To: design team
Subject: kick-off, electric linear actuator for hatches and dampers

Builders of ventilation plant and conveyors want to replace air cylinders where there is no compressed air. They need an electric linear actuator: a mains-powered motor that pushes a rod out and draws it in. We plan 6,000 a year.

**Mounting.** It hangs between two parallel 12 mm pins, 370 mm apart retracted (within 1 mm), with 200 mm of stroke (within 2.5 mm). The customers' forks are 30 mm wide inside, and their cheeks reach 14 mm from the pin axis towards the actuator. Nothing may stand more than 15 mm beyond either pin axis. Across the stroke the body must fit 180 x 100 mm. Mass: 8.5 kg at most.

**Work.** 1,000 N, push or pull, with the full stroke in 10 s or less. Unloaded it must not exceed 32 mm/s. Duty is 25%. Supply is 400 V, three-phase, 50 Hz, reversed by the customer's contactors.

**Holding and faults.**
- Hold position with the power off.
- Take 10,000 N standing load either way without yielding.
- Jammed, or driven into either end of its stroke, it must survive until power is cut and press with no more than 3,000 N.
- End play between the pins: 1 mm at most.
- It must run with its front end unpinned during set-up.
- A fitter must be able to move it with a hand tool when power is isolated.
- Customers' magnetic sensors, fixed outside, must be able to mark any point of the stroke.

**Environment.** Outdoors and in dusty halls, -20 to 60 °C, IP65.

**Making.** We are a drives maker with our own machining, gear cutting, winding, press work and assembly. Around us are the usual foundries, moulders, extruders, forges, sheet-metal and welding shops, powder-metal and rubber firms, heat treaters, finishers and parts catalogues.

The designer's answer:

**What the loads ask for**

I size for 1,100 N moving and 11,350 N standing, a little over the brief. The standing load governs the steel sections. The moving load governs torque, wear and heat.

Two hundred millimetres in 10 s is 20 mm/s loaded, and the unloaded limit is 32 mm/s. An induction motor loses little enough speed under load for one fixed ratio to satisfy both.

**Fitting 200 mm of stroke between pins 370 mm apart**

Take the stroke from the pin distance and 170 mm remains for everything else. A motor of the needed power is 141 mm long from its mounting face to its top plate. In line with the screw it would leave 29 mm, less than the 37 mm nut alone. So the motor stands beside the tube, with its axis 74 mm from the screw's. That leaves 2.5 mm between motor flange and tube, and a body of 157 x 89 mm.

**A screw that holds without a brake**

A Tr18x4 screw has a lead angle of atan(4 / (π x 16)) = 4.5°. Greased bronze on steel has a friction angle of about 6.5°, so the load can't turn the screw. A two-start thread of 8 mm lead would run at half the screw speed and waste less power, but its angle is 9.0°. It would run back and need a brake.

The price is friction. At 1,100 N the thread takes 1,100 x 0.008 x tan(11.0°) = 1.7 Nm, about 1.8 Nm with the bearings, and an estimated 2.6 Nm to start.

The nut is CuSn12 bronze. Retracted, the screw's run-out groove lies inside it and only 18 mm of thread bears. That is 4.5 turns, or 455 mm²: 2.4 MPa moving and 25 MPa standing. The screw is C45, with its thread cut and polished.

**Two gear stages within 100 mm**

A two-pole motor turns at about 2,950 rpm unloaded. A ratio of 6.94 gives 2,950 / 6.94 x 4 / 60 = 28.3 mm/s. One pair with 17 and 118 teeth on 74 mm centres would need a wheel of 129 mm, wider than the space allowed.

Two stages fit: 17 into 58 teeth at module 0.8, then 29 into 59 at module 1. Their centre distances are 30 and 44 mm, which add up to the 74. The two larger wheels are sintered steel, since plain spur teeth press well at this volume. The cluster pinion and the motor shaft's teeth are hobbed.

**Letting go when the hatch jams**

A shear pin would protect the gears once, then need the gearbox opened. Instead the output gear drives the screw's hub through six 6 mm balls. Three disc springs press them into conical pockets with 30° flanks, 19 mm from the axis. At the top of the flank the springs give about 280 N, so the clutch lets go at 280 x tan 30° x 0.019 = 3.1 Nm, or about 3.5 Nm with friction. That is above the 2.6 Nm needed to start, and corresponds to 1,100 x 3.5 / 1.8 = 2,140 N at the rod.

Each end of the stroke has a 3 mm polyurethane buffer. Neither turns with the screw, so the nut can't lock against it.

**Keeping thrust out of the gears**

A push runs from rod to nut, screw shoulder, hub and needle thrust bearing, then straight into the rear adapter and its pin. A pull runs through the M10 locknut, hub, upper bearing and gear cover into the tube. Four M5 bolts bring it back to the case, which bears on the adapter's flange. Ring ribs and spokes in both housings lead it to the bolts.

At 11,350 N:
- M10 tail of the screw: 11,350 / 58 mm² = 196 MPa, in C45.
- Four M5 bolts: 11,350 / 56.8 mm² = 200 MPa.
- Rod: pulled, 11,350 / 111 mm² = 102 MPa at its M28x1 thread; pushed, 11,350 / 90 mm² = 126 MPa on its top face.
- Rear adapter at its M28x1.5 thread, which is hollow: 11,350 / 191 mm² = 59 MPa.
- Front eye, the 3.8 mm land beyond the pin hole, sheared on both sides of the pin: 11,350 / 191 mm² = 59 MPa.
- Screw as a strut, 13.3 mm at its run-out and 205 mm free: Euler's formula gives about 75 kN, more than the section's yield load, so buckling doesn't govern.

**A tube that also guides**

The rod must run unpinned, so the nut can't rely on the front bracket to stop it turning. The cover tube is a 6063 extrusion with a 48 mm square room. An acetal slider, 47.6 mm square and moulded onto the nut, runs in it. Extrusion also gives the four corner ports, tapped M5 at both ends, and an outer slot for sensors, which a magnet in the nut trips. A round tube would need a separate key along its length.

The rod is 304 stainless tube, 28 x 24 mm. Its bore makes room for the screw and for an acetal bush that steadies the screw's tip.

**Housings and motor**

At 6,000 a year, die casting pays for the five housings. Gear case and cover are zinc, which yields later than die-cast aluminium but weighs more. Their side walls are 3 to 5 mm thick at the joint, with 1.2° of draft outside, and bearing seats are machined afterwards. The motor shields and terminal cover are A380 aluminium.

The motor has stamped 0.5 mm sheets, an 18-slot stator and a cage cast in A380. That alloy slips more than pure aluminium, which costs some speed under load.

A hexagon of 8 mm on the lower end of the motor shaft sits behind an M16 plug, for a socket.

**Keeping water out**

Vulcanised fibre, 0.5 mm thick, seals the case and cap joints, because it bears bolt load with little creep. It swells when wet, so its thickness outdoors is to be tested. At the tube's foot and under the motor cover, nitrile is squeezed by 17 and 20%, and metal stops carry the clamping force. O-rings seal the round joints, a lip seal the rod and a gland the cable.

**Bought parts**

Bearings, bushes, balls, disc springs, O-rings, lip seal, key, magnet, terminal block, gland, thermal protector and all fasteners but the rear adapter's thin nut come from catalogues.

**Order of assembly**

1. Build the motor and its terminal cover. Build the clutch on its hub and set its slip torque.
2. Screw the motor to the gear cover. Add axle, cluster gear and clutch, then the screw with its nut, and tighten the locknut.
3. Fit the rear adapter to the case. Choose the shim for 0.15 mm of end play, grease, and close the case.
4. Fit tip bush and rod, then tube, bolts and cap.
5. Crimp the front adapter last, with both eyes on parallel pins.

**Check against the brief**

- Pins: met. Holes are 12.2 mm and centres 369.9 mm; the buffers may yield about 0.3 mm at each end.
- Stroke: met, 200 mm.
- Forks: met. The eyes are 25 and 28 mm across, and the nearest nut starts 15 mm from the rear pin axis.
- Beyond the pins: met, 13.5 and 9.9 mm of 15.
- Body: met, 157 x 89 mm within 180 x 100.
- Mass: met, 7.4 kg of 8.5.
- Unloaded speed: met, 28.3 mm/s of 32.
- Supply: the three-phase star winding suits reversing contactors; its turns for 400 V are to be worked out.
- Thrust and stroke time: to be tested. I expect 24 mm/s, or 8.3 s.
- Duty of 25%: to be tested. The protector opens at 130 °C.
- Holding unpowered: to be tested under vibration, since the margin is 2° of friction angle.
- Standing load: to be tested. Without preload the steel sections above stay below yield: 305 MPa for normalised C45, about 190 for the stainless steels, 640 for the bolts if ordered in class 8.8. The preload of bolts and locknut, the zinc housings and their creep at 60 °C, the tube's M5 threads, the crimp and the bending of the front eye's thin end are not proven by these sums and must be worked out before release.
- Jam force: to be tested, about 2,140 N expected. A slippery screw raises it. Survival isn't shown: the clutch ratchets until power is cut, so its wear and heat must be calculated for a time the buyer has yet to name.
- End play: not shown. Bearings 0.15, thread 0.14, pin holes 0.4 and the pins' h11 tolerance 0.22 make 0.91 mm of 1, before hole tolerances and nut wear. The 12.2 mm holes must be made tighter.
- Running unpinned: met, by the slider.
- Hand movement: met, but the full stroke takes 347 turns.
- Sensors: the magnet stays within the tube's length over the whole stroke. Switching through the wall is to be tested.
- IP65 and temperature: to be tested. There is no breather, so the extending rod draws a vacuum behind its seal, which needs a sum first.
- Volume: the processes suit 6,000 a year; not costed.

Weak spots: with no brake, the rod coasts an estimated 10 to 25 mm after power is cut, so sensors must be set early. If the buyer, still to be asked, needs closer stops, the motor must get a brake. Adjusting the clutch's slip torque means opening the case.

design.py (build123d, millimetres) builds the pieces and their assembly, and ends with product, the parts list, where each made piece names the folder of its shop programs. Its other words: bodies: what moves as one, the first standing still; joins: how the copies of a body hold; joints: a tree, each at 0 in the pose drawn; after: joints that move first; flexible: thin and springy; stops: copies that meet at the end of a range; couples: gears, screws, belts and cables; cables: drawn only; order: each copy with the way it comes from, and how far; show: about six seconds of the product at work; stands: false if it is held, hung or bolted down; mounted: what a wall, door or bench holds; along: threaded on before the wire is fixed; in_place: wound, tied or threaded where it sits; carries: the load of its use; yearly: how many are made in a year; spec: the ratings, loads, sizes and flows of such a product; lead: screwed in along its way; harnesses: wires and cables with their ends, holds and runs, cut to length; fills: oil, gas, sand, potting or vacuum in a vessel, not drawn. Part 1 of 2:

FILE: design.py
"""Electric linear actuator: 400 V three-phase motor, two spur stages, ball clutch, Tr18x4 screw."""

from math import acos, atan2, cos, degrees, pi, radians, sin, tan

from build123d import *


STROKE, PIN_CENTRES = 200, 369.9
PIN_HOLE, REAR_PIN_Z = 12.2, 13.5  # for ISO 2341 pins of 12
MOTOR_X = -74
BOLTS = [(x, y) for x in (-22, 22) for y in (-30, 30)]
CLEAR = {4: 4.5, 5: 5.5}  # ISO 273 holes
PITCH = {3: 0.5, 4: 0.7, 5: 0.8, 6: 1, 10: 1.5}
GASKET, GASKET_GAP = 0.5, 0.45
CUSHION, CUSHION_GAP, HOOD_GASKET, HOOD_GAP = 3, 2.5, 2, 1.6  # rubber gaskets, free and clamped
SPACER_BORE, SPACER_D = 5.3, 9  # the bolts clamp the tube on steel spacers, not on the rubber
DRAFT, SHORT_DRAFT, ROOT = 1.2, 3, 0.8

# Gearbox
BOX_X, BOX_Y, BOX_CROWN, CROWN_Y, BOX_R, WALL = 28, 37, 38, 27, 34.4, 3.2
CASE_H, FLOOR, CASE_BOSS, BOLT_PAD = 41 - GASKET_GAP, 5, 4, 1
RIB_W, RIB_RING_D, RIB_H, COVER_RIB = 4.5, 52, 8.5, 3.5  # a ring rib and four spokes in each half carry the pull to the bolts, clear of the hub
BAND, DECK, MOTOR_PAD, TUBE_PAD, PAD_CROWN = 4, 9, 13.5, 17, 34.7
END_SCREW, END_SEAT, END_TAP = (-102, 0), 23.5, 9
DOWELS, DOWEL_D, DOWEL_SLIP, DOWEL_DEPTH = [(-55, -29.3), (-55, 29.3)], 4, 4.05, 5.2  # tight in the case only
MOTOR_SCREWS = [(x, y) for x in (-10, 10) for y in (-21, 21)]
SPIGOT_D, RING_SEAT_D, RING_SEAT = 30, 35.2, 1.5  # seat of the 30 x 2 O-ring
PAD_RING_D, PAD_GROOVE_W, PAD_GROOVE = 56.5, 2, 1.15  # the 55 x 1.5 O-ring runs outside the motor screws
SPOT_D, SPOT = 40.6, 0.5  # the rear adapter's machined seat
PORT_D, PLUG_SEAT, PLUG_BOSS = 16, 3.5, 13  # M16x1.5 override port
FINE = 1.5  # pitch of the fine threads

# Gears: module, driving teeth, driven teeth
M1, Z1, Z2 = 0.8, 17, 58
M2, Z3, Z4 = 1, 29, 59
BACKLASH = 0.06
RATIO = Z2 / Z1 * Z4 / Z3
CLUSTER_X = -M2 * (Z3 + Z4) / 2
AXLE_D, AXLE_L, AXLE_DEPTH, AXLE_TOP_DEPTH, AXLE_WASHER, CLUSTER_PLAY = 8, 38, 7.5, 5.5, 1.2, 0.6
AXLE_FIT, AXLE_RUN, AXLE_GRIP = AXLE_D + 0.03, AXLE_D - 0.04, 5  # tight in the cover; slides into the case, and the bush (8 H7 once pressed) runs on it
AXLE = [(7.5, -AXLE_L), (AXLE_RUN, 0.8 - AXLE_L), (AXLE_RUN, -AXLE_GRIP), (AXLE_FIT, -AXLE_GRIP), (AXLE_FIT, -0.5), (7.6, 0)]
PINION_W, WHEEL_W, WHEEL_BORE, CLUSTER_BORE, CLUSTER_BUSH_L = 15, 8, 20, 12, 20
GEAR_W, GEAR_WEB, GEAR_RECESS = 9, 4.5, 49
GEAR_STEP = (GEAR_W - GEAR_WEB) / 2  # web and balls lie in the plane of the tooth load, so that it can't tip the gear
CLUSTER_L, WHEEL_FIT = PINION_W + WHEEL_W, WHEEL_BORE + 0.04
CLUSTER = [(M2 * (Z3 + 2), 0), (M2 * (Z3 + 2), PINION_W), (WHEEL_FIT, PINION_W), (WHEEL_FIT, CLUSTER_L - 0.8), (WHEEL_BORE - 0.6, CLUSTER_L)]

# Ball clutch and thrust bearings
JOURNAL, BUSH_D, BUSH_L, BUSH_FIT = 19.93, 23, 10, 0.04  # ISO 3547: the bore is 20 H9 once pressed in
RACE, THICK_RACE, CAGE = 1, 2.75, 2
SHIM, END_PLAY = 0.5, 0.15  # the shim is chosen from 0.1 to 1 before the case is closed
HUB_D, HUB_BORE, HUB_FLANGE, HUB_THREAD, HUB_L, HUB_FOOT, HUB_TOP = 25, 12, 4.5, 16.5, 25, -12, 41.5
HUB_RIM, GEAR_SEAT = 46, HUB_D - 0.04  # the hard, ground seat guides the gear and all the springs
BALL_D, BALL_R, BALLS, POCKET, RAMP = 6, 19, 6, 1.4, 30  # the balls bear 1.07 down the flank from the rim, and lift 0.94
# 152 N seated, 280 N at the top of the flank: it slips at 3.5 Nm (3.1 without friction), and the nut can raise that by a third;
# 1100 N takes 1.8 Nm running and 2.6 starting
SPRINGS, SPRING_D, SPRING_BORE, SPRING_T, SPRING_H = 3, 40, 25.4, 0.8, 1.55
BALL_HOLE, PRESSURE_T, SUPPORT_T = 6.2, 1, 2
KEY_W, KEY_L, KEY_Z, KEY_DEPTH, KEYWAY = 4, 25, -25, 2.5, 7.8  # DIN 6885
HUB = [(19, HUB_FOOT), (JOURNAL, HUB_FOOT + 0.5), (JOURNAL, 0), (HUB_RIM, 0), (HUB_RIM, HUB_FLANGE),
       (GEAR_SEAT, HUB_FLANGE), (GEAR_SEAT, HUB_THREAD - 1), (HUB_D, HUB_THREAD), (HUB_D, HUB_L - 0.8),
       (HUB_D - 1.6, HUB_L), (JOURNAL, HUB_L), (JOURNAL, HUB_TOP - 0.5), (19, HUB_TOP)]

# Rear adapter; turned outlines are (diameter, z)
EYE_L, EYE_NUT_H, EYE_NUT_AF, EYE_NUT_D = 28.5, 5.5, 36, 39
CASE_Z = EYE_L + EYE_NUT_H + CASE_BOSS
REAR_SEAT = CASE_Z + FLOOR - SPOT
REAR_L, REAR_D, REAR_FLATS, WELL_D, WELL_Z = REAR_SEAT + 6, 45, 41, 21, 29.5
REAR_THREAD, REAR_THREAD_END = 28, 34.7  # M28x1.5
REAR_FIT, REAR_FIT_Z = SPIGOT_D - 0.03, 37  # centres the lower bush in the case's bore
REAR = [(23.4, 0), (25, 0.8), (25, EYE_L), (REAR_THREAD - 1.6, EYE_L), (REAR_THREAD, EYE_L + 0.8), (REAR_THREAD, REAR_FIT_Z - 1),
        (REAR_FIT, REAR_FIT_Z), (REAR_FIT, REAR_SEAT), (SPOT_D - 0.3, REAR_SEAT), (SPOT_D - 0.3, REAR_SEAT + 2 * SPOT),
        (REAR_D, REAR_SEAT + 2 * SPOT), (REAR_D, REAR_L)]
REAR_BORE = [(0, WELL_Z), (WELL_D, WELL_Z), (WELL_D, REAR_L - BUSH_L), (BUSH_D, REAR_L - BUSH_L), (BUSH_D, REAR_L)]

# Cover tube and front cap; half outlines are (x, y, corner radius)
TUBE_L, TUBE_PORT, TUBE_TAP = STROKE + 47 - GASKET_GAP, 4.2, 20
TUBE_ROOM = 48  # square: it guides the nut and keeps it from turning
PILOT_D, CUP_D, CUP_H = TUBE_ROOM - 0.4, 44, 5  # spigots on gear cover and cap centre the tube, whose room is extruded to +-0.3
CHANNEL = [(-18, 33.2, 1), (-11, 31.5, 0.6), (-13, 27, 0.5), (13, 27, 0.5), (11, 31.5, 0.6), (18, 33.2, 1)]
TUBE_BODY = [(-27, 35, 5), (-19.5, 35, 3), *CHANNEL, (19.5, 35, 3), (27, 35, 5)]
SENSOR_LIP = [(27, 17, 1), (32, 17, 2), (32, 11, 0.6), (30, 11, 0.6), (30, 14, 0.5), (27, 14, 0.5)]
CAP = [(-27, 35.3, 5), (-17.5, 35.3, 0), (-11.7, 32, 0), (-13.5, 27.3, 2.2), (13.5, 27.3, 2.2), (11.7, 32, 0),
       (17.5, 35.3, 0), (25.5, 35.3, 5), (32, 20.5, 0), (32, 11.5, 0), (27, 13.5, 2.2)]
CAP_H, SEAL_D, SEAL_H = 12, 47, 7  # DIN 3760 28 x 47 x 7
GUIDE_D, GUIDE_BORE, GUIDE_L, CAP_BORE = 33, 28.2, 9, 29  # shut in between the seal and a ledge; 28.1 once pressed
GUIDE = [(GUIDE_D - 0.6, 0), (GUIDE_D + 0.1, 0.7), (GUIDE_D + 0.1, GUIDE_L)]

# Screw and nut, ISO 2904 Tr18x4
# the screw's thread is cut and polished, not rolled
SCREW_D, LEAD, SCREW_ROOT, NUT_BORE, NUT_ROOT, THREAD_TIP = 18, 4, 13.5, 14, 18.5, 1.4
COLLAR, RUN_OUT, RUN_OUT_D, TAIL_D, TAIL_L, TIP_TAP = 3, 7, 13.3, 10, 13.5, 13
TAIL_Z = HUB_FOOT - HUB_TOP + 4
SCREW_FOOT = TAIL_Z - TAIL_L - 1
NUT_THREAD, NUT_L, NUT_D, NUT_MOUTH, NUT_LOCK_Z = 26, 37, 40, 18.8, 32
WAIST_D, WAIST_Z, WAIST_W, NUT_FLATS, FLAT_W, FLAT_ANGLE = 28, 15, 8, 37, 6, 45
SLIDER_W, SLIDER_Z, SLIDER_H, SLIDER_WALL = TUBE_ROOM - 0.4, 3, 10, 2.5
FLAT_Z = SLIDER_Z + SLIDER_H / 2
LOCK = Rot(Z=-45) * Pos(NUT_D / 2, 0, NUT_LOCK_Z) * Rot(Y=90)
NUT = [(NUT_D - 1, 0), (NUT_D, 0.5), (NUT_D, NUT_L - 0.5), (NUT_D - 1, NUT_L)]
RELIEF_D, RELIEF_W, MAGNET_HOLE, MAGNET_SEAT = 28.4, 2, 6.1, 3.3
TIP_D, TIP_BORE, TIP_L, TIP_WASHER = 23.6, 8.2, 8, 4
TIP_STACK = 2 * TIP_WASHER + TIP_L
SPANNER_AF, SPANNER_FLAT, SPANNER_L = 11, 7, 8  # flats hold the screw while its locknut is tightened
BUFFER_BORE, BUFFER_T = 27.6, 3

# Rod and front adapter
ROD_D, ROD_BORE, ROD_PITCH, ROD_THREAD = 28, 24, 1, 15  # M28x1
NUT_INSIDE = [(NUT_MOUTH, 0), (NUT_BORE, 2.4), (NUT_BORE, NUT_THREAD - 2.4), (NUT_MOUTH, NUT_THREAD),
              (RELIEF_D, NUT_THREAD), (RELIEF_D, NUT_THREAD + RELIEF_W), (ROD_D, NUT_THREAD + RELIEF_W), (ROD_D, NUT_L)]
HEAD_L, HEAD_PIN, SHANK_L = 18.5, 8.6, 15
CRIMP_Z, CRIMP_DEPTH, CRIMP_R = -4, 1.7, 4
SHANK_GROOVE_D, SHANK_GROOVE_Z, SHANK_GROOVE_W = 21, -12.7, 2.7  # for a 21 x 2 O-ring
FRONT = [(22, -SHANK_L), (ROD_BORE, 1 - SHANK_L), (ROD_BORE, 0), (ROD_D - 0.8, 0), (ROD_D, 0.4),
         (ROD_D, HEAD_L - 1), (ROD_D - 2, HEAD_L)]

# Motor
SHELL_D, SHELL_BORE, SHELL_L = 84, 80, 118.5
NECK_D, NECK_H, FLANGE_D, FLANGE_H, LUG_R = 62, 12.5, 89, 5, 5
TIES = [(x, y) for x in (-33, 33) for y in (-33, 33)]
LIP_D, LIP_BORE, LIP_H, GROOVE_D, GROOVE_Z, GROOVE_W = SHELL_BORE - 0.05, 72, 6, 77.6, 1.5, 2
LIP = [(LIP_D, 0), (LIP_D, GROOVE_Z), (GROOVE_D, GROOVE_Z), (GROOVE_D, GROOVE_Z + GROOVE_W),
       (LIP_D, GROOVE_Z + GROOVE_W), (LIP_D, LIP_H - 0.5), (LIP_D - 1, LIP_H)]
LIP_INSIDE = [(LIP_BORE, 0), (LIP_BORE + 1, LIP_H)]
BEARING_BORE, BEARING_D, BEARING_W, SEAT_Z, SEAT_RELIEF, SPIGOT_H = 17, 35, 10, 4, 25, 4  # 6003
SPIGOT = [(SPIGOT_D - 1, -SPIGOT_H), (SPIGOT_D - 0.04, 1 - SPIGOT_H), (SPIGOT_D - 0.04, 0)]
WAVE_GAP, TOP_BOSS, MOTOR_TAP = 1.5, 11, 12.5
TOP_SEAT = BEARING_D - 0.02  # N7; the shield is warmed to 80 C, drops over the locating bearing and grips it as it cools
TOP_MOUTH = [(TOP_SEAT + 1, -TOP_BOSS), (TOP_SEAT, 1 - TOP_BOSS), (TOP_SEAT, 0)]
CORE_L, CORE_Z, STATOR_BORE, SLOTS, WINDING_HEAD = 55, 31, 42, 18, 18
SHELL_STEP = 78.6  # the stator's shoulder
SHELL_INSIDE = [(SHELL_BORE + 0.7, 0), (SHELL_BORE, 1), (SHELL_BORE, LIP_H + 2), (SHELL_STEP, LIP_H + 2), (SHELL_STEP, CORE_Z),
                (SHELL_BORE, CORE_Z), (SHELL_BORE, SHELL_L - 1), (SHELL_BORE + 0.7, SHELL_L)]
SLOT, STATOR_FIT, HEAD_D, LEAD_R = [(22, 2.3, 1), (31.5, 4, 2)], SHELL_BORE + 0.1, 70, 28.5
WEDGE_R, WEDGE_T, WEDGE_W, COIL_NECK = SLOT[0][0], 0.5, 3, 2  # wedges shut the slots' mouths
ROTOR_D, ROTOR_BORE, BARS, BAR_D, BAR_R, SKEW, END_RING = 41.4, 20, 14, 4.4, 17.5, 20, 6
HOOD_D, HOOD_H, HOOD_WALL, HOOD_TOP, LEDGE = 84.8, 66.7, 2.6, 5, 10.7
FLUTE_D = 11.6
RIM_D, RIM_H = HOOD_D - 6, 3.5  # a rim on the top shield centres the gasket and the cover
POSTS, POST_H, POST_TAP = [(0, -35), (0, 35)], HOOD_GAP + LEDGE - HOOD_WALL, 9  # the cover seats on them
GLAND, GLAND_H, CABLE_D = (-19, -16), 17.5, 8.5
GROMMET, GROMMET_D, EARTHS, EARTH_WASHER, LUG_T = (28, 0), 10, [(-16, 23), (16, 23)], 0.5, 0.8
BOND, BOND_Z, BOND_TAP = (20, -12), HOOD_H - HOOD_TOP - 6, 6.5  # the motor cover's own earth
BLOCK_W, BLOCK_PITCH, BLOCK_SCREWS = 16, 8, [(0, -25), (0, 25)]

# Heights in the product
COVER_Z = CASE_Z + CASE_H + GASKET_GAP
HUB_Z = REAR_L + SHIM + 2 * RACE + CAGE
BALL_Z = HUB_Z + HUB_FLANGE - POCKET + BALL_D / 2 / cos(radians(RAMP))
SPRING_Z = BALL_Z + BALL_D / 2 + PRESSURE_T
SUPPORT_Z = SPRING_Z + SPRINGS * SPRING_H
UPPER_CAGE_Z = HUB_Z + HUB_L + THICK_RACE
THRUST_SEAT = UPPER_CAGE_Z + CAGE + RACE + END_PLAY - COVER_Z
CLUSTER_Z = COVER_Z - AXLE_WASHER - CLUSTER_PLAY / 2 - CLUSTER_L
AXLE_BOSS = CLUSTER_Z - CLUSTER_PLAY / 2 - AXLE_WASHER - CASE_Z
SCREW_Z = HUB_Z + HUB_TOP
NUT_Z = COVER_Z + TUBE_PAD + BUFFER_T
NUT_PHASE = (SCREW_Z + LEAD / 2 - NUT_Z) % LEAD
ROD_Z = NUT_Z + NUT_THREAD
TIP_Z = ROD_Z + STROKE + SPANNER_L
FRONT_Z = REAR_PIN_Z + PIN_CENTRES - HEAD_PIN
TUBE_Z = COVER_Z + TUBE_PAD + CUSHION_GAP
CAP_Z = TUBE_Z + TUBE_L + GASKET_GAP
CAP_PILOT = CAP_Z - (NUT_Z + NUT_L + BUFFER_T + STROKE)
MOTOR_Z = COVER_Z + MOTOR_PAD
SHELL_Z = MOTOR_Z + NECK_H + FLANGE_H
STATOR_Z = SHELL_Z + CORE_Z
HEAD_Z = STATOR_Z + CORE_L + WINDING_HEAD
TOP_Z = SHELL_Z + SHELL_L
PLATE_Z = TOP_Z + FLANGE_H
HOOD_Z = PLATE_Z + HOOD_GAP
GLAND_Z = HOOD_Z + HOOD_H
SCREW_L, ROD_L = TIP_Z - SCREW_Z, FRONT_Z - ROD_Z

ROD = [(ROD_D - 1.4, 0), (ROD_D, 0.7), (ROD_D, ROD_L - 0.4), (ROD_D - 0.8, ROD_L)]
ROD_INSIDE = [(ROD_BORE, 0), (ROD_BORE, ROD_L - 0.6), (ROD_BORE + 1, ROD_L)]
SCREW = [(8, SCREW_FOOT), (TAIL_D, SCREW_FOOT + 1), (TAIL_D, TAIL_Z - 1), (HUB_BORE - 0.03, TAIL_Z), (HUB_BORE - 0.03, 0),
         (SCREW_D, 0), (SCREW_D, COLLAR), (RUN_OUT_D, COLLAR), (RUN_OUT_D, COLLAR + RUN_OUT),
         (SCREW_D, COLLAR + RUN_OUT), (SCREW_D, SCREW_L - SPANNER_L - 2), (RUN_OUT_D, SCREW_L - SPANNER_L), (RUN_OUT_D, SCREW_L)]

# Motor shaft, from the motor's seat on the gearbox
SHAFT_D, HOB_NECK, HEX_AF, HEX_Z, TEETH_Z = 22, 11.4, 8, (-36, -27), (-24, -14)
SHOULDERS = SEAT_Z + WAVE_GAP + BEARING_W, TOP_Z - BEARING_W - MOTOR_Z
ROTOR_SEAT = STATOR_Z - MOTOR_Z, STATOR_Z - MOTOR_Z + CORE_L
BEARING_FIT, ROTOR_FIT, PINION_D = BEARING_BORE + 0.01, ROTOR_BORE + 0.04, M1 * (Z1 + 2)
SHAFT = [(8.4, HEX_Z[0]), (9, HEX_Z[0] + 0.3), (9, TEETH_Z[0]), (PINION_D, TEETH_Z[0]), (PINION_D, TEETH_Z[1]),
         (HOB_NECK, TEETH_Z[1]), (HOB_NECK, SEAT_Z - 1), (16, SEAT_Z - 1), (BEARING_FIT, SEAT_Z), (BEARING_FIT, SHOULDERS[0]),
         (SHAFT_D, SHOULDERS[0]), (SHAFT_D, ROTOR_SEAT[0]), (ROTOR_FIT, ROTOR_SEAT[0]), (ROTOR_FIT, ROTOR_SEAT[1]),
         (19.6, ROTOR_SEAT[1] + 1), (19.6, SHOULDERS[1]), (BEARING_FIT, SHOULDERS[1]),
         (BEARING_FIT, SHOULDERS[1] + BEARING_W - 0.5), (16, SHOULDERS[1] + BEARING_W)]

UP = (Align.CENTER, Align.CENTER, Align.MIN)
DOWN = (Align.CENTER, Align.CENTER, Align.MAX)
FLIP = Rot(X=180)


def level(z):
    return Plane.XY.offset(z)


def at(points, z):
    return [(x, y, z) for x, y in points]


def toward(points, rib):
    return [Rot(Z=degrees(atan2(y, x))) * rib for x, y in points]


def half_section(outside, inside=()):
    """The face that revolves into a turned piece; both outlines run upward."""
    foot = [] if inside and inside[0][1] == outside[0][1] else [(0, outside[0][1])]
    head = [] if inside and inside[-1][1] == outside[-1][1] else [(0, outside[-1][1])]
    return ring_section([*foot, *outside, *head, *inside[::-1]])


def ring_section(points):
    with BuildSketch(Plane.XZ) as sketch:
        Polygon(*[(d / 2, z) for d, z in points], align=None)
    return sketch.sketch


def both_sides(half):
    return [(x, -y, r) for x, y, r in half] + half[::-1]


def profile(half):
    corners = both_sides(half)
    with BuildSketch() as sketch:
        Polygon(*[(x, y) for x, y, _ in corners], align=None)
        for x, y, r in corners:
            if r:
                fillet(sketch.vertices().sort_by_distance((x, y, 0))[0], r)
    return sketch.sketch


def gear_outline(module, teeth):
    """20 degree involute teeth, the first on +x."""
    pitch, angle = module * teeth / 2, radians(20)
    base, root, tip = pitch * cos(angle), pitch - 1.25 * module, pitch + module

    def flank(r, side, tooth):
        roll = acos(min(base / r, 1))
        half = (pi * module / 2 - BACKLASH) / (2 * pitch) + tan(angle) - angle - tan(roll) + roll
        a = 2 * pi * tooth / teeth + side * half
        return r * cos(a), r * sin(a)

    radii = max(base, root), pitch, tip
    with BuildSketch() as sketch:
        with BuildLine():
            for k in range(teeth):
                for side in (-1, 1):
                    ThreePointArc(*[flank(r, side, k) for r in radii])
                    if root < base:
                        Line(flank(root, side, k), flank(base, side, k))
                Line(flank(tip, -1, k), flank(tip, 1, k))
                Line(flank(root, 1, k), flank(root, -1, k + 1))
        make_face()
    return sketch.sketch


def thread_turn(root_d, open_d):
    """One turn of the 30 degree trapezoidal groove."""
    mouth = THREAD_TIP / 2 + abs(open_d - root_d) / 2 * tan(radians(15))
    with BuildPart() as turn:
        with BuildLine() as path:
            Helix(LEAD, LEAD, root_d / 2)
        groove = ring_section([(root_d, -THREAD_TIP / 2), (open_d, -mouth), (open_d, mouth), (root_d, THREAD_TIP / 2)])
        sweep(groove, path.line, is_frenet=True)
    return turn.part


def pad_outline(crown, corner=4, inset=0):
    """The gearbox under the tube: straight sides, crowned ends."""
    x, y = BOX_X - inset, CROWN_Y
    with BuildSketch() as sketch:
        RectangleRounded(2 * x, 2 * (BOX_Y - inset), corner)
        with BuildLine():
            ThreePointArc((x, -y), (crown, 0), (x, y))
            Line((x, y), (-x, y))
            ThreePointArc((-x, y), (-PAD_CROWN, 0), (-x, -y))
            Line((-x, -y), (x, -y))
        make_face()
        fillet([v for v in sketch.vertices() if abs(abs(v.Y) - y) < 0.01], 5)
    return sketch.sketch


def box_outline(corner=4):
    with BuildSketch() as sketch:
        add(pad_outline(BOX_CROWN, corner))
        with Locations((MOTOR_X / 2, 0)):
            SlotCenterToCenter(-MOTOR_X, 2 * BOX_R)
        fillet([v for v in sketch.vertices() if abs(abs(v.Y) - BOX_R) < 0.01 and v.X > MOTOR_X / 2], 1)
    return sketch.sketch


def box_room(end_boss=(12, 12)):
    """Inside the gearbox walls at the joint."""
    with BuildSketch() as sketch:
        Circle(BOX_Y - WALL)
        with Locations((MOTOR_X / 2, 0)):
            SlotCenterToCenter(-MOTOR_X, 2 * (BOX_R - WALL))
        with Locations(*BOLTS):
            Circle(5.8, mode=Mode.SUBTRACT)
        with Locations(*DOWELS):
            Circle(3.6, mode=Mode.SUBTRACT)
        with Locations(END_SCREW):
            RectangleRounded(*end_boss, 3.5, mode=Mode.SUBTRACT)
        for step in (-2.5, 4.5, -2):
            offset(amount=step)
    return sketch.sketch


def flange_outline():
    """A round motor flange that runs out into four lugs."""
    reach = Vector(TIES[0]).length
    spread = acos((FLANGE_D / 2 - LUG_R) / reach)
    x, y = cos(spread), sin(spread)
    with BuildSketch() as sketch:
        Circle(FLANGE_D / 2)
        with PolarLocations(0, 4, 45):
            Polygon((0, 0), (FLANGE_D / 2 * x, -FLANGE_D / 2 * y), (FLANGE_D / 2 / x, 0), (FLANGE_D / 2 * x, FLANGE_D / 2 * y), align=None)
        fillet(sketch.vertices().sort_by_distance((0, 0, 0))[-4:], LUG_R)
    return sketch.sketch


def drafted(outline, start, end, angle=SHORT_DRAFT, edge=0):
    """A prism that narrows from height start to height end, where its edge is rounded; a number is a diameter."""
    with BuildPart() as prism:
        with BuildSketch(level(start)):
            add(outline) if isinstance(outline, Sketch) else Circle(outline / 2)
        extrude(amount=end - start)
        draft(prism.faces().filter_by(Plane.XY, reverse=True), level(start), angle if end > start else -angle)
        if edge:
            fillet(edges_at(prism, end), edge)
    return prism.part


def rounded(width, height, radius):
    with BuildSketch() as sketch:
        RectangleRounded(width, height, radius)
    return sketch.sketch


def core_hole(d, depth, pitch=0):
    """Diameter, full depth and tip depth of the drill under a blind tapped or reamed hole."""
    core, end = (d - pitch, depth + 1.6 * pitch) if pitch else (round(d - 0.2, 1), depth + 0.6)
    return core, end, end + core / 2 * tan(radians(20))


def blind(d, depth, pitch=0):
    """A tapped or reamed hole, downward from z = 0."""
    core, end, tip = core_hole(d, depth, pitch)
    with BuildPart() as hole:
        revolve(ring_section([(0, -tip), (core, -end), (core, -depth), (d, -depth), (d, 0), (0, 0)]), Axis.Z)
    return hole.part


def edges_at(part, z):
    return [e for e in part.edges() if abs(e.bounding_box().min.Z - z) + abs(e.bounding_box().max.Z - z) < 0.02]


def roots(part, z):
    """The edges at which bosses stand on the faces at that height."""
    floors = [face for face in part.faces().filter_by(Plane.XY) if abs(face.center().Z - z) < 0.01]
    return [edge for face in floors for wire in face.inner_wires() for edge in wire.edges()]


def case_casting():
    """The gear case as it leaves the die, without its cored holes."""
    with BuildSketch() as socket:  # keys the rear adapter
        Circle(REAR_D / 2 + 1)
        Rectangle(RIB_RING_D, REAR_FLATS + 0.4, mode=Mode.INTERSECT)
        fillet(socket.vertices(), 2)
    with BuildSketch() as rib:
        offset(socket.sketch, RIB_W)
    with BuildPart() as case:
        add(drafted(box_outline(7.5), CASE_H, 0, DRAFT, 6))
        post = drafted(rounded(2 * (BOX_X - BOLTS[-1][0]), 2 * (BOX_Y - BOLTS[-1][1]), 4), CASE_H, -BOLT_PAD, DRAFT)
        with Locations(*BOLTS):
            add(post)
        revolve(half_section([(EYE_NUT_D, -CASE_BOSS), (54, 0)]), Axis.Z)
        add(drafted(box_room((17, 20)), CASE_H, FLOOR, DRAFT, 1.5), mode=Mode.SUBTRACT)
        with Locations((END_SCREW[0] - 4, 0)):
            add(drafted(rounded(21, 14, 2.5), 0, END_SEAT, DRAFT, ROOT), mode=Mode.SUBTRACT)
        with Locations((CLUSTER_X, 0)):
            add(drafted(16, FLOOR, AXLE_BOSS))
            add(drafted(12, 0, 2.5, 10, ROOT), mode=Mode.SUBTRACT)
        with Locations((MOTOR_X, 0)):
            add(drafted(29, FLOOR, PLUG_BOSS, 10))
            add(drafted(24, 0, PLUG_SEAT, 5, ROOT), mode=Mode.SUBTRACT)
        add(drafted(rib.sketch, FLOOR, FLOOR + RIB_H))
        fillet(roots(case, FLOOR), ROOT)
        add(drafted(socket.sketch, FLOOR, FLOOR + RIB_H, -2), mode=Mode.SUBTRACT)
        add(toward(BOLTS, Pos(X=29.5) * drafted(rounded(9, RIB_W, 1), FLOOR, FLOOR + RIB_H - 0.5)))
    return case.part


def case_pins(stock=0):
    """Cored bolt holes: for each, the pin from the joint and the pin from the outside."""
    waist = CASE_H / 2
    inner = [Pos(p) * drafted(CLEAR[5], waist, CASE_H + stock, -1.3) for p in BOLTS]
    outer = [Pos(p) * drafted(CLEAR[5], waist, -BOLT_PAD, -1.3) for p in BOLTS]
    return inner + [Pos(END_SCREW) * drafted(CLEAR[5], END_SEAT, CASE_H + stock, -1.5)], outer


def make_gear_case():
    with BuildPart() as case:
        add(case_casting())
        for pins in case_pins():
            add(pins, mode=Mode.SUBTRACT)
        with Locations((0, 0, FLOOR)):
            CounterBoreHole(SPIGOT_D / 2, RING_SEAT_D / 2, SPOT + RING_SEAT)
            Hole(SPOT_D / 2, SPOT)
        with Locations((MOTOR_X, 0)):
            Hole(PORT_D / 2)
        add(Pos(CLUSTER_X, 0, AXLE_BOSS) * blind(AXLE_D, AXLE_DEPTH), mode=Mode.SUBTRACT)
        add([Pos(p) * blind(DOWEL_D, DOWEL_DEPTH) for p in at(DOWELS, CASE_H)], mode=Mode.SUBTRACT)
    return case.part


def cover_casting():
    ceiling = TUBE_PAD - FLOOR
    with BuildPart() as room:
        add(drafted(box_room(), 0, ceiling, edge=ROOT))
        with BuildPart(mode=Mode.INTERSECT):
            Cylinder(-2 * MOTOR_X, DECK - 4, align=UP)
            add(drafted(60, DECK - 4, ceiling))
            add(Pos(X=8) * drafted(rounded(60, 2 * BOX_Y, 4), DECK - 4, ceiling))
            add(Pos(MOTOR_X, 0) * drafted(60, DECK - 4, MOTOR_PAD - FLOOR, edge=ROOT))
    with BuildPart() as cover:
        add(drafted(box_outline(), BAND, 0, DRAFT))
        add(drafted(box_outline(), BAND, DECK, DRAFT))
        add(drafted(pad_outline(BOX_CROWN), BAND, TUBE_PAD, DRAFT))
        add(Pos(MOTOR_X, 0) * drafted(2 * BOX_R, BAND, MOTOR_PAD, DRAFT))
        add(room, mode=Mode.SUBTRACT)
        add(drafted(RIB_RING_D, ceiling, COVER_RIB))
        add(drafted(RIB_RING_D - 2 * RIB_W, COVER_RIB, ceiling, edge=ROOT), mode=Mode.SUBTRACT)
        add(drafted(35, ceiling, THRUST_SEAT, 2))
        fillet(roots(cover, ceiling), ROOT)
        add(toward(BOLTS, Pos(X=25) * drafted(rounded(19, RIB_W, 1), ceiling, THRUST_SEAT + 0.3)))
        add(Pos(CLUSTER_X, 0) * drafted(15, DECK - 0.5, 0))
    return cover.part


def make_gear_cover():
    with BuildPart() as cover:
        add(cover_casting())
        add(Pos(Z=TUBE_PAD) * ring(CUP_D, PILOT_D, CUP_H))
        Hole(BUSH_D / 2)
        with Locations(*BOLTS):
            Hole(CLEAR[5] / 2)
        with Locations((MOTOR_X, 0, MOTOR_PAD)):
            Hole(SPIGOT_D / 2)
            add(FLIP * ring(PAD_RING_D - PAD_GROOVE_W, PAD_RING_D + PAD_GROOVE_W, PAD_GROOVE), mode=Mode.SUBTRACT)
            with Locations(*MOTOR_SCREWS):
                Hole(CLEAR[5] / 2)
        add(Pos(CLUSTER_X, 0) * FLIP * blind(AXLE_D, AXLE_TOP_DEPTH), mode=Mode.SUBTRACT)
        add([Pos(p) * FLIP * blind(DOWEL_SLIP, DOWEL_DEPTH) for p in DOWELS], mode=Mode.SUBTRACT)
        add(Pos(END_SCREW) * FLIP * blind(5, END_TAP, PITCH[5]), mode=Mode.SUBTRACT)
    return cover.part


def make_case_gasket():
    with BuildPart() as gasket:
        with BuildSketch():
            add(box_outline())
            add(box_room(), mode=Mode.SUBTRACT)
            with Locations(*BOLTS, END_SCREW):
                Circle(CLEAR[5] / 2, mode=Mode.SUBTRACT)
            with Locations(*DOWELS):
                Circle(DOWEL_D / 2 + 3)
                Circle(DOWEL_D / 2, mode=Mode.SUBTRACT)
        extrude(amount=GASKET)
    return gasket.part


def bolted_plate(outline, hole, thickness, bolt_hole=CLEAR[5]):
    with BuildPart() as plate:
        extrude(outline, thickness, dir=(0, 0, 1))
        Hole(hole / 2)
        with Locations(*BOLTS):
            Hole(bolt_hole / 2)
    return plate.part


def make_tube_gasket():
    return bolted_plate(pad_outline(PAD_CROWN, inset=0.2), TUBE_ROOM, CUSHION, SPACER_D - 0.3)


def make_tube_spacer():
    return ring(SPACER_BORE, SPACER_D, CUSHION_GAP)


def make_cap_gasket():
    return bolted_plate(profile(TUBE_BODY), PILOT_D, GASKET)


def tube_section():
    with BuildSketch() as section:
        add(profile(TUBE_BODY + SENSOR_LIP))
        RectangleRounded(TUBE_ROOM, TUBE_ROOM, 2, mode=Mode.SUBTRACT)
        with Locations(*BOLTS):
            Circle(TUBE_PORT / 2, mode=Mode.SUBTRACT)
    return section.sketch


def make_cover_tube():
    with BuildPart() as tube:
        extrude(tube_section(), TUBE_L, dir=(0, 0, 1))
        with Locations(*at(BOLTS, 0), *at(BOLTS, TUBE_L - TUBE_TAP)):
            Cylinder(5 / 2, TUBE_TAP, align=UP, mode=Mode.SUBTRACT)
    return tube.part


def make_front_cap():
    with BuildPart() as cap:
        add(bolted_plate(profile(CAP), CAP_BORE, CAP_H))
        add(FLIP * ring(CAP_BORE, PILOT_D, CAP_PILOT))
        with Locations((0, 0, CAP_H)):
            Hole(SEAL_D / 2, SEAL_H)
            Hole(GUIDE_D / 2, SEAL_H + GUIDE_L)
    return cap.part


def turned(outside, inside=()):
    with BuildPart() as piece:
        revolve(half_section(outside, inside), Axis.Z)
    return piece.part


def ring(bore, d, height):
    return turned([(d, 0), (d, height)], [(bore, 0), (bore, height)])


def make_rod_guide():
    return turned(GUIDE, [(GUIDE_BORE, 0), (GUIDE_BORE, GUIDE_L)])


def make_tip_bush():
    return ring(TIP_BORE, TIP_D, TIP_L)


def make_end_buffer():
    return ring(BUFFER_BORE, NUT_D, BUFFER_T)


def crimp_groove(d, radius):
    with BuildPart() as groove:
        with Locations((0, 0, CRIMP_Z)):
            Torus(d / 2 - CRIMP_DEPTH + radius, radius)
    return groove.part


def make_rod():
    with BuildPart() as bead:
        add(crimp_groove(ROD_BORE, CRIMP_R))
        Cylinder(ROD_BORE / 2 + 0.1, 2 * SHANK_L, mode=Mode.INTERSECT)
    with BuildPart() as rod:
        add(turned(ROD, ROD_INSIDE))
        add(Pos(Z=ROD_L) * bead.part)
        add(Pos(Z=ROD_L) * crimp_groove(ROD_D, CRIMP_R - 1.5), mode=Mode.SUBTRACT)
        fillet(rod.edges(Select.NEW).filter_by(Plane.XY), 1.5)
        with Locations((0, 0, ROD_L + CRIMP_Z)), PolarLocations(ROD_D / 2 - 1.3, 8, 22.5):  # ridges left between the crimping jaws
            Box(1, 0.8, 4.6)
        with BuildSketch(*[Plane.XZ.rotated((0, 0, a)).offset(ROD_D / 2 - 0.2) for a in (0, 180)]), Locations((0, ROD_L - 8.6)):
            SlotOverall(3, 1.6, rotation=90)  # marks of the jaws that hold the rod
        extrude(amount=1, mode=Mode.SUBTRACT)
    return rod.part


def eye(part, z):
    with BuildPart() as adapter:
        add(part)
        with Locations(Pos(Z=z) * Rot(X=90)):
            Hole(PIN_HOLE / 2)
    return adapter.part


def make_front_adapter():
    with BuildPart() as adapter:
        add(eye(turned(FRONT), HEAD_PIN))
        add(crimp_groove(ROD_BORE, CRIMP_R), mode=Mode.SUBTRACT)
        add(Pos(Z=SHANK_GROOVE_Z) * ring(SHANK_GROOVE_D, ROD_D, SHANK_GROOVE_W), mode=Mode.SUBTRACT)
    return adapter.part


def make_rear_adapter():
    with BuildPart() as adapter:
        add(eye(turned(REAR, REAR_BORE), REAR_PIN_Z))
        Box(2 * REAR_FLATS, REAR_FLATS, REAR_L, align=UP, mode=Mode.INTERSECT)
    return adapter.part


def hexagon(flats, start, end):
    with BuildPart() as prism:
        with BuildSketch(level(start)):
            RegularPolygon(flats / 2, 6, major_radius=False)
        extrude(amount=end - start)
    return prism.part


def make_adapter_nut():
    with BuildPart() as nut:
        add(ring(REAR_THREAD, EYE_NUT_D, EYE_NUT_H))
        add(hexagon(EYE_NUT_AF, 0, EYE_NUT_H), mode=Mode.INTERSECT)
    return nut.part


def make_key():
    """DIN 6885 A, lying along z with its floor on x = 0."""
    with BuildPart() as key:
        with BuildSketch(Plane.YZ):
            SlotOverall(KEY_L, KEY_W, rotation=90)
        extrude(amount=KEY_W)
    return key.part


def make_lead_screw():
    turn = thread_turn(SCREW_ROOT, SCREW_D + 0.5)
    with BuildPart() as screw:
        add(turned(SCREW))
        with Locations((0, 0, SCREW_L)), PolarLocations(SPANNER_AF / 2, 2):
            Box(SCREW_D, SCREW_D, SPANNER_FLAT, align=(Align.MIN, Align.CENTER, Align.MAX), mode=Mode.SUBTRACT)
        add([Pos(Z=z) * turn for z in range(2 * LEAD, int(SCREW_L - SPANNER_L) + LEAD, LEAD)], mode=Mode.SUBTRACT, clean=False)
        add(Pos(HUB_BORE / 2 - KEY_DEPTH, 0, KEY_Z) * make_key(), mode=Mode.SUBTRACT, clean=False)
        add(Pos(Z=SCREW_L) * blind(6, TIP_TAP, PITCH[6]), mode=Mode.SUBTRACT, clean=False)
    return screw.part


def nut_flats():
    """Two slots across the nut, which lock the slider against turning and sliding."""
    return [Rot(Z=FLAT_ANGLE) * Pos(0, side * NUT_FLATS, FLAT_Z) * Box(NUT_D, NUT_FLATS, FLAT_W, mode=Mode.PRIVATE) for side in (-1, 1)]


def slider_blank():
    """The slider with the nut's room still filled."""
    with BuildSketch() as pockets:
        Rectangle(SLIDER_W - 2 * SLIDER_WALL, SLIDER_W - 2 * SLIDER_WALL)
        Circle(NUT_D / 2 + SLIDER_WALL, mode=Mode.SUBTRACT)
        Rectangle(SLIDER_W, SLIDER_W, align=Align.MIN, mode=Mode.INTERSECT)
        fillet(pockets.vertices(), 1)
    with BuildPart() as slider:
        add(drafted(rounded(SLIDER_W, SLIDER_W, 5), SLIDER_Z, SLIDER_Z + SLIDER_H, 0.5))  # air and grease pass its corners
        with PolarLocations(0, 4):
            add(drafted(pockets.sketch, SLIDER_Z + SLIDER_H, SLIDER_Z + SLIDER_WALL, 1, 0.6), mode=Mode.SUBTRACT)
    return slider.part


def make_nut_slider():
    """Moulded round the nut's foot: with the rod guide it gives the extended rod a base of 48."""
    with BuildPart() as foot:
        Cylinder(NUT_D / 2, WAIST_Z, align=UP)
        add(nut_flats(), mode=Mode.SUBTRACT)
    with BuildPart() as slider:
        add(slider_blank())
        add(foot, mode=Mode.SUBTRACT)
    return slider.part


def make_drive_nut():
    turn = thread_turn(NUT_ROOT, NUT_BORE - 0.5)
    with BuildPart() as nut:
        add(turned(NUT, NUT_INSIDE))
        add(Pos(Z=WAIST_Z) * ring(WAIST_D, NUT_D, WAIST_W), mode=Mode.SUBTRACT)
        add(nut_flats(), mode=Mode.SUBTRACT)
        with Locations(Pos(NUT_D / 2, 0, NUT_LOCK_Z) * Rot(Y=90)):
            Hole(MAGNET_HOLE / 2, MAGNET_SEAT)
        with Locations(LOCK):
            Hole(4 / 2, NUT_D / 4)
        add([Pos(Z=NUT_PHASE + z) * turn for z in range(-LEAD, NUT_THREAD, LEAD)], mode=Mode.SUBTRACT, clean=False)
    return nut.part


def make_clutch_hub():
    with BuildPart() as hub:
        add(turned(HUB))
        Hole(HUB_BORE / 2)
        Box(KEYWAY, KEY_W, 2 * HUB_TOP, align=(Align.MIN, Align.CENTER, Align.CENTER), mode=Mode.SUBTRACT)
        with Locations((0, 0, HUB_FLANGE)), PolarLocations(BALL_R, BALLS):
            Cone(0, POCKET / tan(radians(RAMP)), POCKET, align=DOWN, mode=Mode.SUBTRACT)
    return hub.part


def gear_recesses():
    return [drafted(GEAR_RECESS, face, floor, 10, 0.6) for face, floor in ((GEAR_W, GEAR_W - GEAR_STEP), (0, GEAR_STEP))]


def make_output_gear():
    with BuildPart() as gear:
        extrude(gear_outline(M2, Z4), GEAR_W)
        add(gear_recesses(), mode=Mode.SUBTRACT)
        Hole(HUB_D / 2)
        with PolarLocations(BALL_R, BALLS):
            Hole(BALL_HOLE / 2)
    return gear.part


def make_cluster_axle():
    return turned(AXLE)


def make_cluster_pinion():
    with BuildPart() as pinion:
        extrude(gear_outline(M2, Z3), PINION_W)
        revolve(half_section(CLUSTER[2:]), Axis.Z)
        Hole(CLUSTER_BORE / 2)
    return pinion.part


def make_cluster_wheel():
    with BuildPart() as wheel:
        extrude(gear_outline(M1, Z2), WHEEL_W)
        Hole(WHEEL_BORE / 2)
    return wheel.part


def make_motor_shaft():
    with BuildPart() as shaft:
        add(turned(SHAFT))
        with BuildSketch(level(TEETH_Z[0])):
            Circle(PINION_D)
            add(gear_outline(M1, Z1), mode=Mode.SUBTRACT)
        extrude(amount=TEETH_Z[1] - TEETH_Z[0], mode=Mode.SUBTRACT)
        with BuildSketch(level(HEX_Z[0])):
            Circle(PINION_D)
            RegularPolygon(HEX_AF / 2, 6, major_radius=False, mode=Mode.SUBTRACT)
        extrude(amount=HEX_Z[1] - HEX_Z[0], mode=Mode.SUBTRACT)
    return shaft.part


def rotor_bars():
    bar = Face(Wire.make_circle(BAR_D / 2, Plane((BAR_R, 0, 0))))
    skewed = Solid.extrude_linear_with_rotation(bar, (0, 0, 0), (0, 0, CORE_L), SKEW)
    return [Rot(Z=360 * k / BARS) * skewed for k in range(BARS)]


def make_rotor_core(stock=0):
    with BuildPart() as core:
        add(ring(ROTOR_BORE - stock, ROTOR_D + stock, CORE_L))
        add(rotor_bars(), mode=Mode.SUBTRACT)
    return core.part


def end_rings():
    end = turned([(ROTOR_D - 0.6, 0), (ROTOR_D - 1.6, END_RING)], [(28, 0), (29, END_RING)])
    return [FLIP * end, Pos(Z=CORE_L) * end]


def make_rotor_cage():
    with BuildPart() as cage:
        add(end_rings())
        add(rotor_bars())
    return cage.part


def make_stator_core():
    with BuildPart() as core:
        with BuildSketch():
            Circle(STATOR_FIT / 2)
            Circle(STATOR_BORE / 2, mode=Mode.SUBTRACT)
            with PolarLocations(0, SLOTS):
                add(profile(SLOT), mode=Mode.SUBTRACT)
            with PolarLocations(STATOR_BORE / 2, SLOTS):
                Rectangle(3, 2, mode=Mode.SUBTRACT)
        extrude(amount=CORE_L)
    return core.part


def make_winding():
    """The room that the coils fill, with the paper between the phases of each head."""
    with BuildPart() as head:
        add(ring(2 * (WEDGE_R + WEDGE_T), HEAD_D, WINDING_HEAD - COIL_NECK))
        fillet(edges_at(head, WINDING_HEAD - COIL_NECK), 2.5)
    with BuildSketch() as bundle:
        add(profile(SLOT))
        offset(amount=-0.2)
        Rectangle(2 * (WEDGE_R + WEDGE_T + 0.05), HEAD_D, mode=Mode.SUBTRACT)
    with BuildPart() as winding:
        with BuildSketch(level(-COIL_NECK)), PolarLocations(0, SLOTS):
            add(bundle)
        extrude(amount=CORE_L + 2 * COIL_NECK)
        add([Pos(Z=-COIL_NECK) * FLIP * head.part, Pos(Z=CORE_L + COIL_NECK) * head.part])
    return winding.part


def make_slot_wedge():
    with BuildPart() as wedge:
        Box(CORE_L + COIL_NECK, WEDGE_W, WEDGE_T, align=UP)
    return wedge.part


def make_motor_shell():
    return turned([(SHELL_D, 0), (SHELL_D, SHELL_L)], SHELL_INSIDE)


def shield_casting():
    """The drive shield without its turned spigots."""
    top = NECK_H + FLANGE_H
    with BuildPart() as shield:
        add(drafted(flange_outline(), top, NECK_H, edge=2))
        add(drafted(NECK_D + 0.5, NECK_H, 0, 2))
        fillet(roots(shield, NECK_H), 2)
        add(drafted(NECK_D - 5, top, SEAT_Z, edge=ROOT), mode=Mode.SUBTRACT)
        add(drafted(BEARING_D + 8, SEAT_Z, top))
        fillet(roots(shield, SEAT_Z), ROOT)
        add(toward(MOTOR_SCREWS, Pos(X=24.5) * drafted(rounded(11, 9, 1), SEAT_Z, top)))  # screw ribs
    return shield.part


def make_drive_shield():
    with BuildPart() as shield:
        add(shield_casting())
        add(Pos(Z=NECK_H + FLANGE_H) * turned(LIP, LIP_INSIDE))
        add(turned(SPIGOT))
        with Locations((0, 0, NECK_H + FLANGE_H)):
            CounterBoreHole(SEAT_RELIEF / 2, BEARING_D / 2, NECK_H + FLANGE_H - SEAT_Z)
        with Locations(*TIES):
            Hole(CLEAR[4] / 2)
        add([Pos(p) * FLIP * blind(5, MOTOR_TAP, PITCH[5]) for p in MOTOR_SCREWS], mode=Mode.SUBTRACT)
    return shield.part


def top_casting():
    """The top shield without its turned spigot."""
    with BuildPart() as shield:
        add(drafted(flange_outline(), 0, FLANGE_H, edge=1.2))
        add([drafted(BEARING_D + 9, 0, -TOP_BOSS), *[Pos(p) * drafted(8.4, FLANGE_H, FLANGE_H + POST_H, 2) for p in POSTS]])
        fillet(roots(shield, 0) + roots(shield, FLANGE_H), 0.5)
        add(drafted(SEAT_RELIEF + 2, -TOP_BOSS, 1.5, edge=ROOT), mode=Mode.SUBTRACT)
        add(Pos(Z=FLANGE_H) * turned([(RIM_D, 0), (RIM_D - 0.3, RIM_H)], [(RIM_D - 4.5, 0), (RIM_D - 4, RIM_H)]))
    return shield.part


def make_top_shield():
    with BuildPart() as shield:
        add(top_casting())
        add(FLIP * turned(LIP, LIP_INSIDE))
        add(turned(TOP_MOUTH), mode=Mode.SUBTRACT)
        for d, places in ((4, [*TIES, *EARTHS]), (3, BLOCK_SCREWS), (GROMMET_D, [GROMMET])):
            with Locations(*places):
                Hole(d / 2)
        add([Pos(p) * blind(4, POST_TAP, PITCH[4]) for p in at(POSTS, FLANGE_H + POST_H)], mode=Mode.SUBTRACT)
    return shield.part


def hood_recess(grow=0):
    with BuildSketch() as recess:
        Polygon((-7, 31), (7, 31), (11, 46), (-11, 46), align=None)
        fillet(recess.vertices(), 3)
        if grow:
            offset(amount=grow)
    return recess.sketch

def hood_casting():
    with BuildPart() as room:
        add(drafted(HOOD_D - 2 * HOOD_WALL, 0, HOOD_H - HOOD_TOP, DRAFT, 3))
        with PolarLocations(0, 2):
            add(drafted(hood_recess(HOOD_WALL + 1.4), HOOD_H, LEDGE - HOOD_WALL, DRAFT), mode=Mode.SUBTRACT)
        fillet([e for e in room.edges(Select.NEW) if e.bounding_box().max.Z > LEDGE], 1.5)
    with BuildPart() as hood:
        add(drafted(HOOD_D, 0, HOOD_H, 0.6, 7))
        with PolarLocations(0, 2):
            add(drafted(hood_recess(), HOOD_H, LEDGE, DRAFT), mode=Mode.SUBTRACT)
        fillet([e for e in hood.edges(Select.NEW) if e.bounding_box().max.Z > LEDGE + 1], 3)
        with Locations(*POSTS):  # flutes for the screws' heads
            add(drafted(FLUTE_D, HOOD_H, LEDGE, DRAFT), mode=Mode.SUBTRACT)
        with BuildSketch(Plane.XZ) as groove, Locations((0, HOOD_H)):
            Polygon((-3, -2.5), (3, -2.5), (8, 1), (-8, 1), align=None)
            fillet(groove.vertices().group_by(Axis.Y)[0], 4)
        extrude(amount=HOOD_D / 2, both=True, mode=Mode.SUBTRACT)
        add(room, mode=Mode.SUBTRACT)
        add(Pos(BOND) * drafted(10, HOOD_H - HOOD_TOP, BOND_Z))
        fillet(roots(hood, HOOD_H - HOOD_TOP), ROOT)
    return hood.part


def make_motor_cover():
    with BuildPart() as hood:
        add(hood_casting())
        with Locations(*POSTS):
            Hole(CLEAR[4] / 2)
        with Locations((*GLAND, HOOD_H)):
            Hole(PORT_D / 2, HOOD_TOP + 1)
        add(Pos(*BOND, BOND_Z) * FLIP * blind(4, BOND_TAP, PITCH[4]), mode=Mode.SUBTRACT)
    return hood.part


def make_motor_gasket():
    return ring(RIM_D, HOOD_D, HOOD_GASKET)


# Bought parts
def fastener(d, length, head_d, head_h, socket=0):
    """A cap screw with a hexagon socket, or a pan head screw with a cross recess."""
    with BuildPart() as screw:
        Cylinder(head_d / 2, head_h, align=UP)
        fillet(edges_at(screw, head_h), 0.4 if socket else 0.6 * head_h)
        Cylinder(d / 2, length, align=DOWN)
        if socket:
            add(hexagon(socket, head_h - 0.7 * socket, head_h), mode=Mode.SUBTRACT)
        else:
            with Locations((0, 0, head_h)), PolarLocations(0, 2, angular_range=180):
                Box(d, d / 5, head_h, mode=Mode.SUBTRACT)
    return screw.part


def bolt(d, length, flats, tip=0):
    head = 0.7 * d
    with BuildPart() as screw:
        add(turned([(1.2 * flats, 0), (1.2 * flats, head - 0.5), (flats, head)]))
        add(hexagon(flats, 0, head), mode=Mode.INTERSECT)
        Cylinder(d / 2, length, align=DOWN)
        if tip:
            fillet(edges_at(screw, -length), tip)
    return screw.part


def make_tip_screw():
    with BuildPart() as screw:
        add(fastener(6, TIP_STACK + 11, 13, 5.5, 4))
        Cylinder(7.98 / 2, TIP_STACK, align=DOWN)
    return screw.part


def make_set_screw():
    with BuildPart() as screw:
        add(turned([(3, -6), (4, -5.5), (4, 0)]))
        add(hexagon(2, -2, 0), mode=Mode.SUBTRACT)
    return screw.part


def dowel(d, length):
    return turned([(0.8 * d, 0), (d, 0.1 * d), (d, length - 0.1 * d), (0.8 * d, length)])


def o_ring(bore, cord):
    with BuildPart() as seal:
        Torus((bore + cord) / 2, cord / 2)
    return seal.part


def make_locknut():
    with BuildPart() as nut:
        add(hexagon(16, 0, 9))
        Hole(TAIL_D / 2)
    return nut.part


def make_setting_nut():
    with BuildPart() as nut:
        add(turned([(32, 0), (38, 1.7), (38, 7)], [(HUB_D, 0), (HUB_D, 7)]))
        with PolarLocations(19, 4):
            Box(4, 5, 7, align=UP, mode=Mode.SUBTRACT)
    return nut.part


def make_disc_spring():
    """Drawn 0.1 higher than it sits, for its preload."""
    top = (SPRING_H + 0.1) / 2
    with BuildPart() as spring:
        revolve(ring_section([(SPRING_BORE, top - SPRING_T), (SPRING_BORE, top), (SPRING_D, SPRING_T - top), (SPRING_D, -top)]), Axis.Z)
    return spring.part


def make_wave_washer():
    """Three waves, drawn 0.2 higher than it sits, for its preload."""
    strip, rise = ring_section([(28, -0.2), (34.5, -0.2), (34.5, 0.2), (28, 0.2)]), (WAVE_GAP - 0.2) / 2
    with BuildPart() as wave:
        loft([Rot(Z=a) * Pos(Z=rise * cos(radians(3 * a))) * strip for a in range(0, 121, 10)])
    with BuildPart() as washer:
        with PolarLocations(0, 3):
            add(wave)
    return washer.part


def make_rod_seal():
    with BuildPart() as seal:
        revolve(ring_section([(SEAL_D + 0.2, 0), (SEAL_D + 0.2, 6.5), (SEAL_D - 1, SEAL_H), (41, SEAL_H), (40.5, 2), (36, 2),
                              (35.5, 6), (33, 6), (32.5, 4.5), (31, 4.5), (30, 6.5), (ROD_D - 0.6, 6), (ROD_D - 0.6, 4.5), (30, 0)]), Axis.Z)
        with Locations((0, 0, SEAL_H)), PolarLocations(20.5, 8, 20):
            Box(2.4, 5, 3, mode=Mode.SUBTRACT)
    return seal.part


def make_gland():
    with BuildPart() as gland:
        add(turned([(PORT_D, -8), (PORT_D, 0), (15, 0), (15, 5), (17.8, 5), (17.8, GLAND_H)]))
        fillet(edges_at(gland, GLAND_H), 4)
        add([hexagon(17, 0, 3), hexagon(18, 5.5, 13)])
        Hole(CABLE_D / 2)
    return gland.part


def make_terminal_block():
    with BuildPart() as block:
        Box(BLOCK_W, 3 * BLOCK_PITCH + 2, 14, align=UP)
        Box(8, 57, 3, align=UP)
        with Locations(*BLOCK_SCREWS):
            Hole(1.7)
        with Locations((0, 0, 14)), GridLocations(BLOCK_W / 2, BLOCK_PITCH, 2, 3):
            Hole(2, 3)
    return block.part


def make_grommet():
    rim = GROMMET_D + 1.8
    return turned([(rim, -1.5), (rim, 0), (GROMMET_D, 0), (GROMMET_D, FLANGE_H), (rim, FLANGE_H), (rim, FLANGE_H + 1.5)],
                  [(6, -1.5), (6, FLANGE_H + 1.5)])


if __name__ == "__main__":
    def motor(z, x=0, y=0):
        return Pos(MOTOR_X + x, y, z)

    bush, race, cage = ring(20, BUSH_D + BUSH_FIT, BUSH_L), ring(20, 35, RACE), ring(20.1, 34.8, CAGE)
    inner, outer = ring(BEARING_BORE, 22.8, BEARING_W), ring(22.9, BEARING_D, BEARING_W)
    washer, axle_washer, tip_washer = ring(5.3, 10, 1), ring(8.1, 14, AXLE_WASHER), ring(8.4, 21, TIP_WASHER)
    spacer, shell_ring, spring, ball = make_tube_spacer(), o_ring(GROOVE_D, 1.5), make_disc_spring(), Sphere(BALL_D / 2)
    case_bolt, cap_screw, tie_bolt, pin = bolt(5, 80, 8), bolt(5, 25, 8), bolt(4, 130, 7, 1.4), dowel(DOWEL_D, 10)
    motor_screw, hood_screw, block_screw = fastener(5, 16, 8.5, 5, 4), fastener(4, 10, 8, 3.1), fastener(3, 8, 5.6, 2.4)
    hood_seal, earth_washer, earth_screw = ring(4.5, 7, 1), ring(4.3, 8, EARTH_WASHER), fastener(4, 6, 8, 3.1)
    wedge, buffer = make_slot_wedge(), make_end_buffer()
    earths = [*[motor(PLATE_Z, *p) for p in EARTHS], motor(HOOD_Z + BOND_Z, *BOND) * FLIP]
    bearings = [motor(MOTOR_Z + z) for z in (SEAT_Z + WAVE_GAP, SHOULDERS[1])]
    assembly = Compound(children=[
        Pos(Z=CASE_Z) * make_gear_case(),  # Gear case-1
        Pos(Z=COVER_Z - (GASKET + GASKET_GAP) / 2) * make_case_gasket(),  # Case gasket-1
        Pos(Z=COVER_Z) * make_gear_cover(),  # Gear cover-1
        *[Pos(p) * pin for p in at(DOWELS, CASE_Z + CASE_H - DOWEL_DEPTH)],  # Dowel
        Pos(*END_SCREW, CASE_Z + END_SEAT) * FLIP * fastener(5, 25, 8.5, 5, 4),  # Case screw-1
        *[Pos(p) * washer for p in at(BOLTS, CASE_Z - BOLT_PAD - 1)],  # Case washer
        *[Pos(p) * FLIP * case_bolt for p in at(BOLTS, CASE_Z - BOLT_PAD - 1)],  # Case bolt
        motor(CASE_Z + PLUG_SEAT) * FLIP * fastener(PORT_D, 12, 21, 3, 8),  # Override plug-1
        Pos() * make_rear_adapter(),  # Rear adapter-1
        Pos(Z=EYE_L) * Rot(Z=-10) * make_adapter_nut(),  # Adapter nut-1
        Pos(Z=REAR_SEAT - RING_SEAT / 2) * o_ring(SPIGOT_D, 2),  # Spigot ring-1
